A food packing line needs a bellows vacuum suction cup for the gripper of its pick-and-place robots. The robots lift firm, flat-topped goods, from frozen blocks to baking tins fresh from the oven, out of close rows. The tops are not always level, and each item must rise clear of its neighbours as soon as it is gripped, before the arm moves. Some goods are carried with the gripped face upright.

The cup hangs on a holder with a G1/8 male stud (ISO 228-1), 8 mm long, whose own washer, up to 14 mm across, seals on the cup. Vacuum comes through the stud. The air is full of crumbs, which must not reach the ejector. Whatever touches food must be soft and fit for food contact. The part that wears must be changed by hand, while the mount stays on its holder.

| Target or limit | Value |
|---|---|
| Yearly volume | 20,000 |
| Nominal cup size | 40 mm |
| Smallest flat area on the goods | 50 mm across |
| Pull at 90% vacuum, weight and acceleration together | 57 N |
| Load along the gripped face, 90% vacuum | 28.5 N |
| Lifting acceleration | up to 5 m/s² |
| Stroke on gripping | 12 mm |
| Tilt of the goods on landing | 10° each way |
| Free height, holder face to goods | at most 40 mm |
| Room around the cup, also when gripping | 55 mm circle |
| Mass | at most 25 g |
| Goods' temperature | -40 to 200 °C |
| Crumbs kept out of the vacuum line | 1 mm and larger |

The designer's answer:

**What the vacuum gives and what the goods take**

A 90% vacuum is about 91 kPa. On a 40 mm seal that makes 0.091 × 1,257 mm² = 114 N, twice the 57 N asked. The 57 N carries 57 / 9.81 = 5.8 kg at rest, or 57 / (9.81 + 5) = 3.8 kg at full acceleration.

With the face upright, friction must hold 28.5 N. That needs a coefficient of 28.5 / 114 = 0.25, or 1.5 × 0.25 = 0.38 with the trade's margin, which is plausible on dry goods and doubtful on wet or greasy ones. These could slide off and fall, and deep goods could peel the lip, so for both the gripper needs a soft, food-safe ledge that swings in under their centre once they are clear of the row.

There is no motor. The pressure difference folds the cup, and the rubber opens it again when the port is vented. Folding should take about 10 N (an estimate), so a 20% vacuum, worth some 25 N on the seal, can lift light goods.

**Three choices that shape the cup**

| Choice | Option | At the brief's limits | Result |
|---|---|---|---|
| Folds | 2.5 | a second fold with the same cones adds at least 3.8 + 2.8 + 5.4 = 12 mm, so at least 47 mm against 40 | out |
| | 1.5 | 35 mm high | taken |
| End of stroke | tip of the metal mount | touches food | out |
| | closed rubber ring | flat goods shut the port off from the outer chamber | out |
| | separate rubber studs | air passes between them | taken |
| Rubber to mount | moulded onto the metal | the mount is thrown away with the worn rubber | out |
| | snapped over a bead, neck free outside | the neck can swell and slip off | out |
| | snapped over a bead, neck inside a stiff ring | a 3.5 mm wall would have to pass a 1.75 mm gap | taken |

**Lip and folds**

The lip is 43 mm across, and its flat land starts at 40.5 mm. Its top slopes at 20° and its underside at 16°, so it thins toward the edge and follows the goods.

Above it are a waist with a 22.9 mm bore, a lower cone 1.2 mm thick and an upper cone 1.4 mm thick. Between the cones a band 2.8 mm high and 46 mm across keeps the fold round under vacuum. Inside, an R2 blend joins the upper cone to the roof, because every stroke bends it there.

**A stop that lets air through**

Six 5 mm studs hang from the roof on a 16.4 mm circle, with their tips 12 mm above the free lip. They reach 21.4 mm across, so they pass the free waist with 0.75 mm to spare all round.

A stud standing 4.5 mm clear of the roof would topple under side load. A web ties the studs together and leaves 1.5 mm free, a third of the length that could bend. The gaps between them are 3.2 mm wide: 6 × 3.2 × 1.5 = 29 mm² before the load squeezes the studs, against 24 mm² for the 5.5 mm air way.

The metal tip ends 3 mm above goods that rest on the studs. To touch it, they would have to flatten the free studs completely and half of the web as well.

**A neck that locks and seals**

The mount's stem is 9.5 mm and its bead 12.5 mm. The rubber bore is moulded at 9 mm, and at 11.5 mm for the 12 mm pilot, so it grips both and seals without an O-ring. The neck is also squeezed by 0.2 mm between head and bead.

At 57 N the bead's shoulder presses on the rubber with 57 / 52 mm² = 1.1 MPa. The snap should hold over 120 N in a straight pull, an estimate to be tested.

**Mount, port and filter**

The G1/8 thread is 8 mm deep and runs out into a 1.4 mm undercut, so the holder's stud cannot bottom. The undercut reaches into the 12 mm pilot and leaves a 1 mm wall there. Two flats take a 17 mm spanner.

The side load bends the stem most beside the filter's seat, where it is 9.5 mm outside and 6.9 mm inside: 28.5 N × 23.7 mm / 61 mm³ = 11 MPa. If the goods' centre lies 50 mm beyond the gripped face, the lever is 73.7 mm and the stress 34 MPa. The alloy keeps about 100 MPa at 200 °C.

Brass would make the mount 2.3 cm³ × 8.5 = 20 g and the cup about 31 g, over the limit. Aluminium makes it 6.2 g.

The filter is a bought disc, 7 × 1.5 mm, pressed 0.1 mm tight onto a shoulder that keeps it from falling into the cup. If it clogs, vacuum pulls it toward the port with at most 0.091 × 38 mm² = 3.5 N, which the press fit has to hold.

**Pieces and how they are made**

| Piece | Material | Process | What the process asks |
|---|---|---|---|
| Bellows | food-contact silicone, 60 Shore A | compression moulded, trimmed, post-cured | two slides for the outside; the waist must stretch off the core |
| Neck ring | PTFE | turned from tube | plain round shape, one set-up |
| Fitting | aluminium 6061-T6, black anodised | turned in two set-ups, flats milled | all bores reached from the two ends |
| Filter | stainless steel 316 | bought | seat reached through the port |

The volume is about 80 cups a working day, a load that compression moulding can carry. The waist has to stretch from 22.9 to 37.7 mm as it leaves the core, or 65%, so the silicone must be a tear-resistant grade. Acetal would limit the ring to about 90 °C. PTFE bears the silicone's whole range, but it can't be injection moulded.

**Putting it together and changing the rubber**

1. Press the filter through the port onto its shoulder, with a punch that fits its rim.
2. Stand the bellows by its studs on a post, so that the folds take no load.
3. Press the ring over the wetted, empty collar, either way up. This takes about 160 N (estimate).
4. Wet the bead with soapy water and push the fitting in until the neck closes behind it.

In service, the worn bellows is tipped off and a new one, with its ring already on, is pushed on by hand. The fitting and filter stay on the holder. The cup has no cable, and its only air connection is the port.

**Check against the brief**

| Target | Verdict |
|---|---|
| 20,000 a year | met by the processes chosen; not costed |
| 40 mm nominal, 50 mm flat area | met: lip 43 mm, if set down within 3.5 mm of the middle |
| 57 N pull, up to 5 m/s² | missed on margin: the lip lets go near 75 N (estimate), against 86 N |
| 28.5 N along the face | missed for wet or greasy goods, which can slide, and for deep ones, which peel the lip, until the gripper has the ledge; to be tested for the rest, which need friction of 0.38 |
| 12 mm stroke | missed at full load: 12 mm up to about 40 N, about 6 mm at 57 N (estimates) |
| 10° tilt on landing | to be tested; it lessens as the cup folds |
| Height 40 mm | met: 35 mm, which leaves 5 mm for the washer |
| 55 mm circle | to be tested: 46 mm free, about 48 mm folded |
| 25 g | met: about 17 g |
| -40 to 200 °C | materials suit; the neck's lock and seal to be tested hot and cold |
| 1 mm crumbs | met: widest opening 0.65 mm; fine flour passes |
| G1/8 stud, 8 mm; 14 mm washer | met: 8 mm of thread, 14 mm face |
| Only soft, food-safe contact | met by the cup: only its silicone touches the goods; the ledge must match |
| Change by hand | to be tested: about 90 N, and only with a wetted bead |

The main weak spot is the margin on pull. The area promises a factor of 2, but I expect the folds to open near 60 N and the lip to let go near 75 N, which is a factor of 1.3. That is the price of thin walls that fold easily, but it is too little where a hot tin or a frozen block could fall on someone: the trade asks for at least 1.5, or 86 N. The bellows must be reshaped so that the goods stay on the studs at 57 N and the lip holds 86 N, without falling short of the 10° tilt, and a pull test, also at -40 and 200 °C, must confirm the rating. The cup also gives sideways: about 1.5 mm at 28.5 N with guided goods, and about 4 mm if they are free to tilt.

The ledge's reach, pivot and drive have to be worked out with the gripper that carries it. The model below has neither the reshaped bellows nor the ledge yet. I won't release the cup without the first, nor let it carry wet, greasy or deep goods upright without the second.

design.py (build123d, millimetres) builds the pieces and their assembly, and ends with product, the parts list, where each made piece names the folder of its shop programs. Its other words: bodies: what moves as one, the first standing still; joins: how the copies of a body hold; joints: a tree, each at 0 in the pose drawn; holds_by: the pair that keeps a setting, or hand, or load; order: each copy with the way it comes from, and how far; show: about six seconds of the product at work; stands: false if it is held, hung or bolted down; mounted: what a wall, door or bench holds; prop: only held or worked on; flexes: a piece that bends as the hinge; part_of: the larger machine; carries: the load of its use; yearly: how many are made in a year; spec: the ratings, loads, sizes and flows of such a product; turn: leaves its place by turning; tools: tool points with their payload.

FILE: design.py
"""Bellows vacuum suction cup, nominal 40 mm, 1.5 folds, G1/8 female port with filter.

Air leaves through waist, chamber, the hollow stem, the filter and the port.
The atmosphere folds the bellows until the work meets the studs; the rubber opens it again.
The load runs from the lip through both cones and the roof to the bead, the stem and the port.
The ring locks the neck behind the bead: its 3.5 mm wall would have to pass a gap of 1.75.
A worn bellows is tipped off and a new one pushed on by hand, while the fitting stays on its holder.
"""

from math import cos, radians, tan

from build123d import *


HEIGHT = 35  # lip to port face
STROKE = 12
TILT = 10  # degrees each way
# The ratings hold at 90% vacuum, for weight and acceleration together: a half and a quarter of the 114 N on the sealed area.
RATED_PULL = 57  # N; the work leaves the studs near 40 N, the folds open at 60 N, and the lip lets go near 75 N
RATED_SHEAR = 28.5  # N along the gripped face; guided work gives 1.5 mm, work that is free to tilt about 4

# Bellows, outside; heights are over the lip, angles from the level
LIP_D = 43
LIP_EDGE = 0.7
LIP_EDGE_R = 0.3
LIP_ANGLE = 20
WAIST_R = 1
LOWER_ANGLE = 32
BAND_D = 46
BAND_Z = 8.2
BAND_H = 2.8
CONE_D = 41  # where both cones leave the band
LEDGE_R = 1.5
UPPER_ANGLE = 42
SHOULDER_D = 24.4
SHOULDER_Z = 22
SHOULDER_R = 2
COLLAR_D = 20
COLLAR_H = 2.5
COLLAR_R = 0.3

# Bellows, inside
SEAL_D = 40.5  # inner edge of the lip's land
SEAL_ANGLE = 16  # of the lip's underside, so that the lip thins toward its edge
LOWER_WALL = 1.2
UPPER_WALL = 1.4
WAIST_BORE_R = 1.1
FOLD_R = 2  # backs the band, which spreads to about 48 when folded
ROOF_Z = 16.5
HINGE_R = 2  # blends the upper cone into the roof, where each stroke bends it
STUDS = 6  # the end stop; air passes between them
STUD_D = 5
STUD_CIRCLE_D = 16.4  # the studs pass the waist, and steady it once the vacuum draws it in
STUD_FREE = 1.5  # only so much stands clear of the web, so that side loads don't topple them
WEB_D = 19.6  # of the ring of rubber that ties the studs together
WEB_R = 1  # where it meets the studs
STUD_R = 0.5  # at tips and roots
NECK_GRIP = 0.5  # the bore is moulded so much under pilot and stem, and seals on them
NECK_SQUEEZE = 0.2  # between head and bead
NECK_LEAD = 0.4  # at the mouth

# Neck ring
RING_D = 19.4
RING_H = 2.5
RING_R = 0.4
RING_BORE = 16
RING_BORE_R = 1  # leads the collar in, either way up

# Fitting
HEAD_D = 19.8
FACE_D = 14
CROWN_ANGLE = 30
FLATS = 17  # for a 17 mm spanner, ISO 691
FLATS_TURN = 45
PORT_D = 9.728  # G1/8, ISO 228-1
PORT_PITCH = 0.907
PORT_CORE = 8.8
PORT_THREAD = 8  # takes a stud end to ISO 1179 or ISO 16030
UNDERCUT_D = 10
UNDERCUT_L = 1.4
SPIGOT_L = 12  # from the head to the tip, which stays 3 above the work
PILOT_D = 12  # holds the port's undercut and centres the collar
PILOT_L = 2
STEM_D = 9.5
STEM_L = 7.5  # from the head to the bead
BEAD_D = 12.5  # wetted, it goes in with about 90 N and holds a straight pull of over 120 N
BEAD_R = 0.4
NOSE_D = 8.8  # enters the neck's free bore
NOSE_ANGLE = 30  # from the axis
AIR_D = 5.5
SEAT_D = 6.9  # bored; the filter's thin rim is squeezed into it
SEAT_DEPTH = 2
LEAD_IN = 0.3  # of the filter's seat
EDGE_BREAK = 0.1

# Filter
FILTER_D = 7
FILTER_H = 1.5
FILTER_WALL = 0.2  # of its drawn rim
FILTER_FLOOR = 0.5  # where the rim holds the mesh
FILTER_R = 0.3
MESH_WIRES = 6  # each way
MESH_WIRE = 0.2
MESH_PITCH = 0.8

# The work: a clear lid that the cup picks up; it is no part of the cup
WORK_D = 42
WORK_H = 0.2

NEAR = 0.01  # for picking edges and corners
BAND_TOP = BAND_Z + BAND_H
WEB_Z = STROKE + STUD_FREE
COLLAR_Z = SHOULDER_Z + RING_H
NECK_TOP = COLLAR_Z + COLLAR_H
HEAD_H = HEIGHT - NECK_TOP
CROWN_H = (HEAD_D - FACE_D) / 2 * tan(radians(CROWN_ANGLE))
PILOT_LEAD = (PILOT_D - STEM_D) / 2
NOSE_L = (BEAD_D - NOSE_D) / 2 / tan(radians(NOSE_ANGLE))
BEAD_Z = NECK_TOP - STEM_L
PORT_DEPTH = PORT_THREAD + UNDERCUT_L
FILTER_Z = HEIGHT - PORT_DEPTH - SEAT_DEPTH


def cone(r, z, angle, wall=0):
    """A cone through (r, z), as slope and height on the axis; wall lifts it by that thickness."""
    slope = tan(radians(angle))
    return slope, z - slope * r + wall / cos(radians(angle))


def meet(a, b):
    """The point (r, z) where two cones meet."""
    r = (b[1] - a[1]) / (a[0] - b[0])
    return r, a[1] + a[0] * r


def half_section(*corners):
    """A sketch to revolve about z, through corners (r, z) or (r, z, fillet radius)."""
    with BuildSketch(Plane.XZ, mode=Mode.PRIVATE) as section:
        with BuildLine():
            Polyline(*[corner[:2] for corner in corners], close=True)
        make_face()
        for r, z, radius in (corner for corner in corners if len(corner) == 3):
            fillet(section.vertices().sort_by_distance((r, z, 0))[0], radius)
    return section.sketch


def edges_at(builder, z):
    """The edges that lie level at height z."""
    return builder.edges().filter_by_position(Axis.Z, z - NEAR, z + NEAR)


def bellows_skin():
    """Lip, waist, fold band, upper cone, shoulder, ring groove and collar."""
    lip = cone(LIP_D / 2, LIP_EDGE, -LIP_ANGLE)
    lower = cone(CONE_D / 2, BAND_Z, LOWER_ANGLE)
    root_z = BAND_TOP + (CONE_D - SHOULDER_D) / 2 * tan(radians(UPPER_ANGLE))
    return half_section(
        (0, 0),
        (LIP_D / 2, 0, LIP_EDGE_R),
        (LIP_D / 2, LIP_EDGE, LIP_EDGE_R),
        (*meet(lip, lower), WAIST_R),
        (CONE_D / 2, BAND_Z, LEDGE_R),
        (BAND_D / 2, BAND_Z),
        (BAND_D / 2, BAND_TOP),
        (CONE_D / 2, BAND_TOP, LEDGE_R),
        (SHOULDER_D / 2, root_z, SHOULDER_R),
        (SHOULDER_D / 2, SHOULDER_Z),
        (RING_BORE / 2, SHOULDER_Z, RING_BORE_R),
        (RING_BORE / 2, COLLAR_Z, RING_BORE_R),
        (COLLAR_D / 2, COLLAR_Z, COLLAR_R),
        (COLLAR_D / 2, NECK_TOP, COLLAR_R),
        (0, NECK_TOP),
    )


def bellows_chamber():
    """The room under the lip, the waist and the chamber."""
    lip = cone(SEAL_D / 2, 0, -SEAL_ANGLE)
    lower = cone(CONE_D / 2, BAND_Z, LOWER_ANGLE, LOWER_WALL)
    upper = cone(CONE_D / 2, BAND_TOP, -UPPER_ANGLE, -UPPER_WALL)
    return half_section(
        (0, 0),
        (SEAL_D / 2, 0),
        (*meet(lip, lower), WAIST_BORE_R),
        (*meet(lower, upper), FOLD_R),
        (*meet(upper, cone(0, ROOF_Z, 0)), HINGE_R),
        (0, ROOF_Z),
    )


def neck_bore():
    """The bead's recess and the stepped bore, as moulded."""
    bore, mouth, seat_z = (STEM_D - NECK_GRIP) / 2, (PILOT_D - NECK_GRIP) / 2, BEAD_Z - NECK_SQUEEZE
    return half_section(
        (0, 0),
        (BEAD_D / 2, 0),
        (BEAD_D / 2, seat_z, BEAD_R),
        (bore, seat_z),
        (bore, NECK_TOP - PILOT_L - PILOT_LEAD),
        (mouth, NECK_TOP - PILOT_L),
        (mouth, NECK_TOP - NECK_LEAD),
        (mouth + NECK_LEAD, NECK_TOP),
        (0, NECK_TOP),
    )


def make_bellows():
    """As moulded, before the fitting squeezes its neck. Origin in the middle of the lip's plane."""
    with BuildPart() as bellows:
        revolve(bellows_skin(), Axis.Z)
        revolve(bellows_chamber(), Axis.Z, mode=Mode.SUBTRACT)
        # The studs and their web hang from the roof; the tips end one stroke above the lip.
        with BuildSketch(Plane.XY.offset(ROOF_Z)) as crown:
            Circle(WEB_D / 2)
            with PolarLocations(STUD_CIRCLE_D / 2, STUDS):
                Circle(STUD_D / 2)
            fillet([v for v in crown.vertices() if abs(v.distance_to((0, 0, 0)) - WEB_D / 2) < NEAR], WEB_R)
        extrude(amount=WEB_Z - ROOF_Z)
        fillet(edges_at(bellows, ROOF_Z).filter_by(lambda edge: not edge.is_closed), STUD_R)
        with BuildSketch(Plane.XY.offset(WEB_Z)):
            with PolarLocations(STUD_CIRCLE_D / 2, STUDS):
                Circle(STUD_D / 2)
        extrude(amount=-STUD_FREE)
        fillet(edges_at(bellows, STROKE), STUD_R)
        revolve(neck_bore(), Axis.Z, mode=Mode.SUBTRACT)
    return bellows.part


def make_neck_ring():
    """Locks the neck behind the bead. Origin in the middle of its underside."""
    with BuildPart() as ring:
        with BuildSketch():
            Circle(RING_D / 2)
        extrude(amount=RING_H)
        fillet(ring.edges().filter_by(GeomType.CIRCLE), RING_R)
        Hole(RING_BORE / 2)
        fillet(ring.edges(Select.LAST).filter_by(GeomType.CIRCLE), RING_BORE_R)
    return ring.part


def make_fitting():
    """Origin in the middle of the head's underside."""
    with BuildPart() as fitting:
        revolve(half_section(
            (0, -SPIGOT_L),
            (NOSE_D / 2, -SPIGOT_L, BEAD_R),
            (BEAD_D / 2, NOSE_L - SPIGOT_L, BEAD_R),
            (BEAD_D / 2, -STEM_L, BEAD_R),
            (STEM_D / 2, -STEM_L),
            (STEM_D / 2, -PILOT_L - PILOT_LEAD),
            (PILOT_D / 2, -PILOT_L),
            (PILOT_D / 2, 0),
            (HEAD_D / 2 - EDGE_BREAK, 0),
            (HEAD_D / 2, EDGE_BREAK),
            (HEAD_D / 2, HEAD_H - CROWN_H),
            (FACE_D / 2, HEAD_H),
            (0, HEAD_H),
        ), Axis.Z)
        # Two spanner flats
        with BuildSketch():
            with Locations((0, FLATS), (0, -FLATS)):
                Rectangle(HEAD_D, FLATS)
        extrude(amount=HEAD_H, mode=Mode.SUBTRACT)
        # The port, its undercut, the filter's seat and the air way
        with Locations((0, 0, HEAD_H)):
            Hole(PORT_D / 2, PORT_THREAD)
        with BuildSketch(Plane.XY.offset(HEAD_H - PORT_DEPTH)):
            Circle(UNDERCUT_D / 2)
        extrude(amount=UNDERCUT_L, mode=Mode.SUBTRACT)
        with Locations((0, 0, HEAD_H - PORT_DEPTH)):
            CounterSinkHole(SEAT_D / 2, SEAT_D / 2 + LEAD_IN, SEAT_DEPTH, 90)
        with Locations(Location((0, 0, -SPIGOT_L), (180, 0, 0))):
            CounterSinkHole(AIR_D / 2, AIR_D / 2 + EDGE_BREAK, SPIGOT_L, 90)
    return fitting.part


def make_filter():
    """Woven mesh in a rim, pressed onto a shoulder that keeps it out of the cup. Origin in the middle of its underside."""
    with BuildPart() as disc:
        with BuildSketch():
            Circle(FILTER_D / 2)
        extrude(amount=FILTER_H)
        fillet(edges_at(disc, 0), FILTER_R)
        with Locations((0, 0, FILTER_H)):
            CounterBoreHole(AIR_D / 2, FILTER_D / 2 - FILTER_WALL, FILTER_H - FILTER_FLOOR)
        with BuildSketch(Plane.XY.offset((FILTER_FLOOR - MESH_WIRE) / 2)):
            with GridLocations(MESH_PITCH, 0, MESH_WIRES, 1):
                Rectangle(MESH_WIRE, FILTER_D)
            with GridLocations(0, MESH_PITCH, 1, MESH_WIRES):
                Rectangle(FILTER_D, MESH_WIRE)
            Circle((FILTER_D + AIR_D) / 4, mode=Mode.INTERSECT)
        extrude(amount=MESH_WIRE)
    return disc.part


def make_workpiece():
    with BuildPart() as lid:
        with BuildSketch():
            Circle(WORK_D / 2)
        extrude(amount=WORK_H)
    return lid.part


def over_lip(z):
    """The point of the centre line that lies z over the lip."""
    return 0, 0, WORK_H + z


if __name__ == "__main__":
    assembly = Compound(children=[
        Location(over_lip(0)) * make_bellows(),  # Bellows-1
        Location(over_lip(SHOULDER_Z)) * make_neck_ring(),  # Neck ring-1
        Location(over_lip(NECK_TOP), (0, 0, FLATS_TURN)) * make_fitting(),  # Fitting-1
        Location(over_lip(FILTER_Z)) * make_filter(),  # Filter-1
        Location((0, 0, 0)) * make_workpiece(),  # Workpiece-1
    ])

product = {
    "name": "Bellows vacuum suction cup, 40 mm, 1.5 folds, G1/8 female",
    "yearly": 20000,
    "part_of": "vacuum gripper of a pick-and-place robot",
    "stands": False,  # it hangs on its holder by the port
    "mounted": ["Fitting-1"],
    "pieces": {
        # Food-contact silicone, 60 Shore A
        "Bellows": {"folder": "bellows", "material": "silicone", "finish": "#8c1416 rubber"},
        # PTFE bears the silicone's whole range, -60 to 250 C.
        "Neck ring": {"folder": "neck_ring", "material": "PTFE", "finish": "white plastic"},
        "Fitting": {"folder": "fitting", "material": "aluminium 6061-T6", "finish": "black anodised", "threads": [
            {"male": False, "d": PORT_D, "pitch": PORT_PITCH, "from": [0, 0, HEAD_H], "to": [0, 0, HEAD_H - PORT_THREAD]}]},
        # Ordered to size from a mesh maker
        "Filter": {"bought": f"press-in rimmed wire mesh filter disc {FILTER_D} x {FILTER_H}", "material": "stainless steel 316", "finish": "stainless steel", "grams": 0.1},
        "Workpiece": {"bought": f"clear PET lid {WORK_D} x {WORK_H}", "material": "PET", "finish": "clear", "grams": 0.4, "prop": True},
    },
    # The bellows' lip and folds move with the work; its neck, roof and studs stay with the head.
    "bodies": {"head": ["Fitting-1", "Neck ring-1", "Filter-1"], "lip": ["Bellows-1", "Workpiece-1"]},
    "joins": [
        ["Bellows-1", "Fitting-1", "snap"],  # the neck closes behind the bead
        ["Filter-1", "Fitting-1", "press"],
        ["Bellows-1", "Workpiece-1", "rests"],  # the lip is set down on the work, which the vacuum then holds to it
    ],
    # The bellows is guide and return spring in one: about 10 N fold it, and 20% vacuum gives light work the whole stroke.
    # Its own studs end the stroke.
    "joints": [{"name": "bellows", "type": "turn-slide", "on": "head", "moves": "lip", "at": over_lip(BAND_Z + BAND_H / 2),
                "axis": [0, 0, 1], "about": [0, 1, 0], "range": {"slide": [0, STROKE], "turn": [-TILT, TILT]},
                "flexes": "Bellows-1", "holds_by": "load"}],
    "tools": [{"on": "Bellows-1", "at": over_lip(0), "payload_kg": round(RATED_PULL / 9.81, 1)}],  # at rest; 3.8 kg when lifted at 5 m/s2
    "carries": [{"on": ["Bellows-1"], "newtons": RATED_PULL}],
    "order": [
        {"group": "fitting", "steps": [
            {"put": ["Fitting-1"]},
            {"put": ["Filter-1"], "from": [0, 0, 1], "travel": 14},  # through the port, on a punch that fits its rim
        ]},
        {"put": ["Bellows-1"]},  # its studs stand on a post, so that the folds take no load
        {"put": ["Neck ring-1"], "from": [0, 0, 1], "travel": 8},  # pressed with about 160 N: the wetted collar dishes through it
        {"put": ["@fitting"], "from": [0, 0, 1], "travel": 16},  # its bead wetted with soapy water
        {"put": ["Workpiece-1"], "from": [0, 0, -1], "travel": 10},
    ],
    # The lip follows the work both ways; vacuum lifts and holds it; venting lets it down.
    "show": [
        {"move": {"bellows.slide": STROKE / 3, "bellows.turn": TILT}, "seconds": 1},
        {"move": {"bellows.turn": -TILT}, "seconds": 1.2},
        {"move": {"bellows.slide": 0, "bellows.turn": 0}, "seconds": 0.8},
        {"move": {"bellows.slide": STROKE}, "seconds": 1.2},
        {"move": {"bellows.slide": STROKE}, "seconds": 0.8},
        {"move": {"bellows.slide": 0}, "seconds": 1},
    ],
    "spec": {
        "size": [BAND_D, BAND_D, HEIGHT],
        "grams": 17,
        "mates": [["Fitting-1", "G1/8"]],
        "loads": [{"on": "Bellows-1", "newtons": RATED_PULL, "way": [0, 0, -1], "at": over_lip(0)},
                  {"on": "Bellows-1", "newtons": RATED_SHEAR, "way": [1, 0, 0], "at": over_lip(0)}],
        "flows": [{"of": "air", "bar": -0.9, "in": over_lip(BAND_Z / 2), "out": over_lip(HEIGHT - PORT_PITCH)}],
    },
}
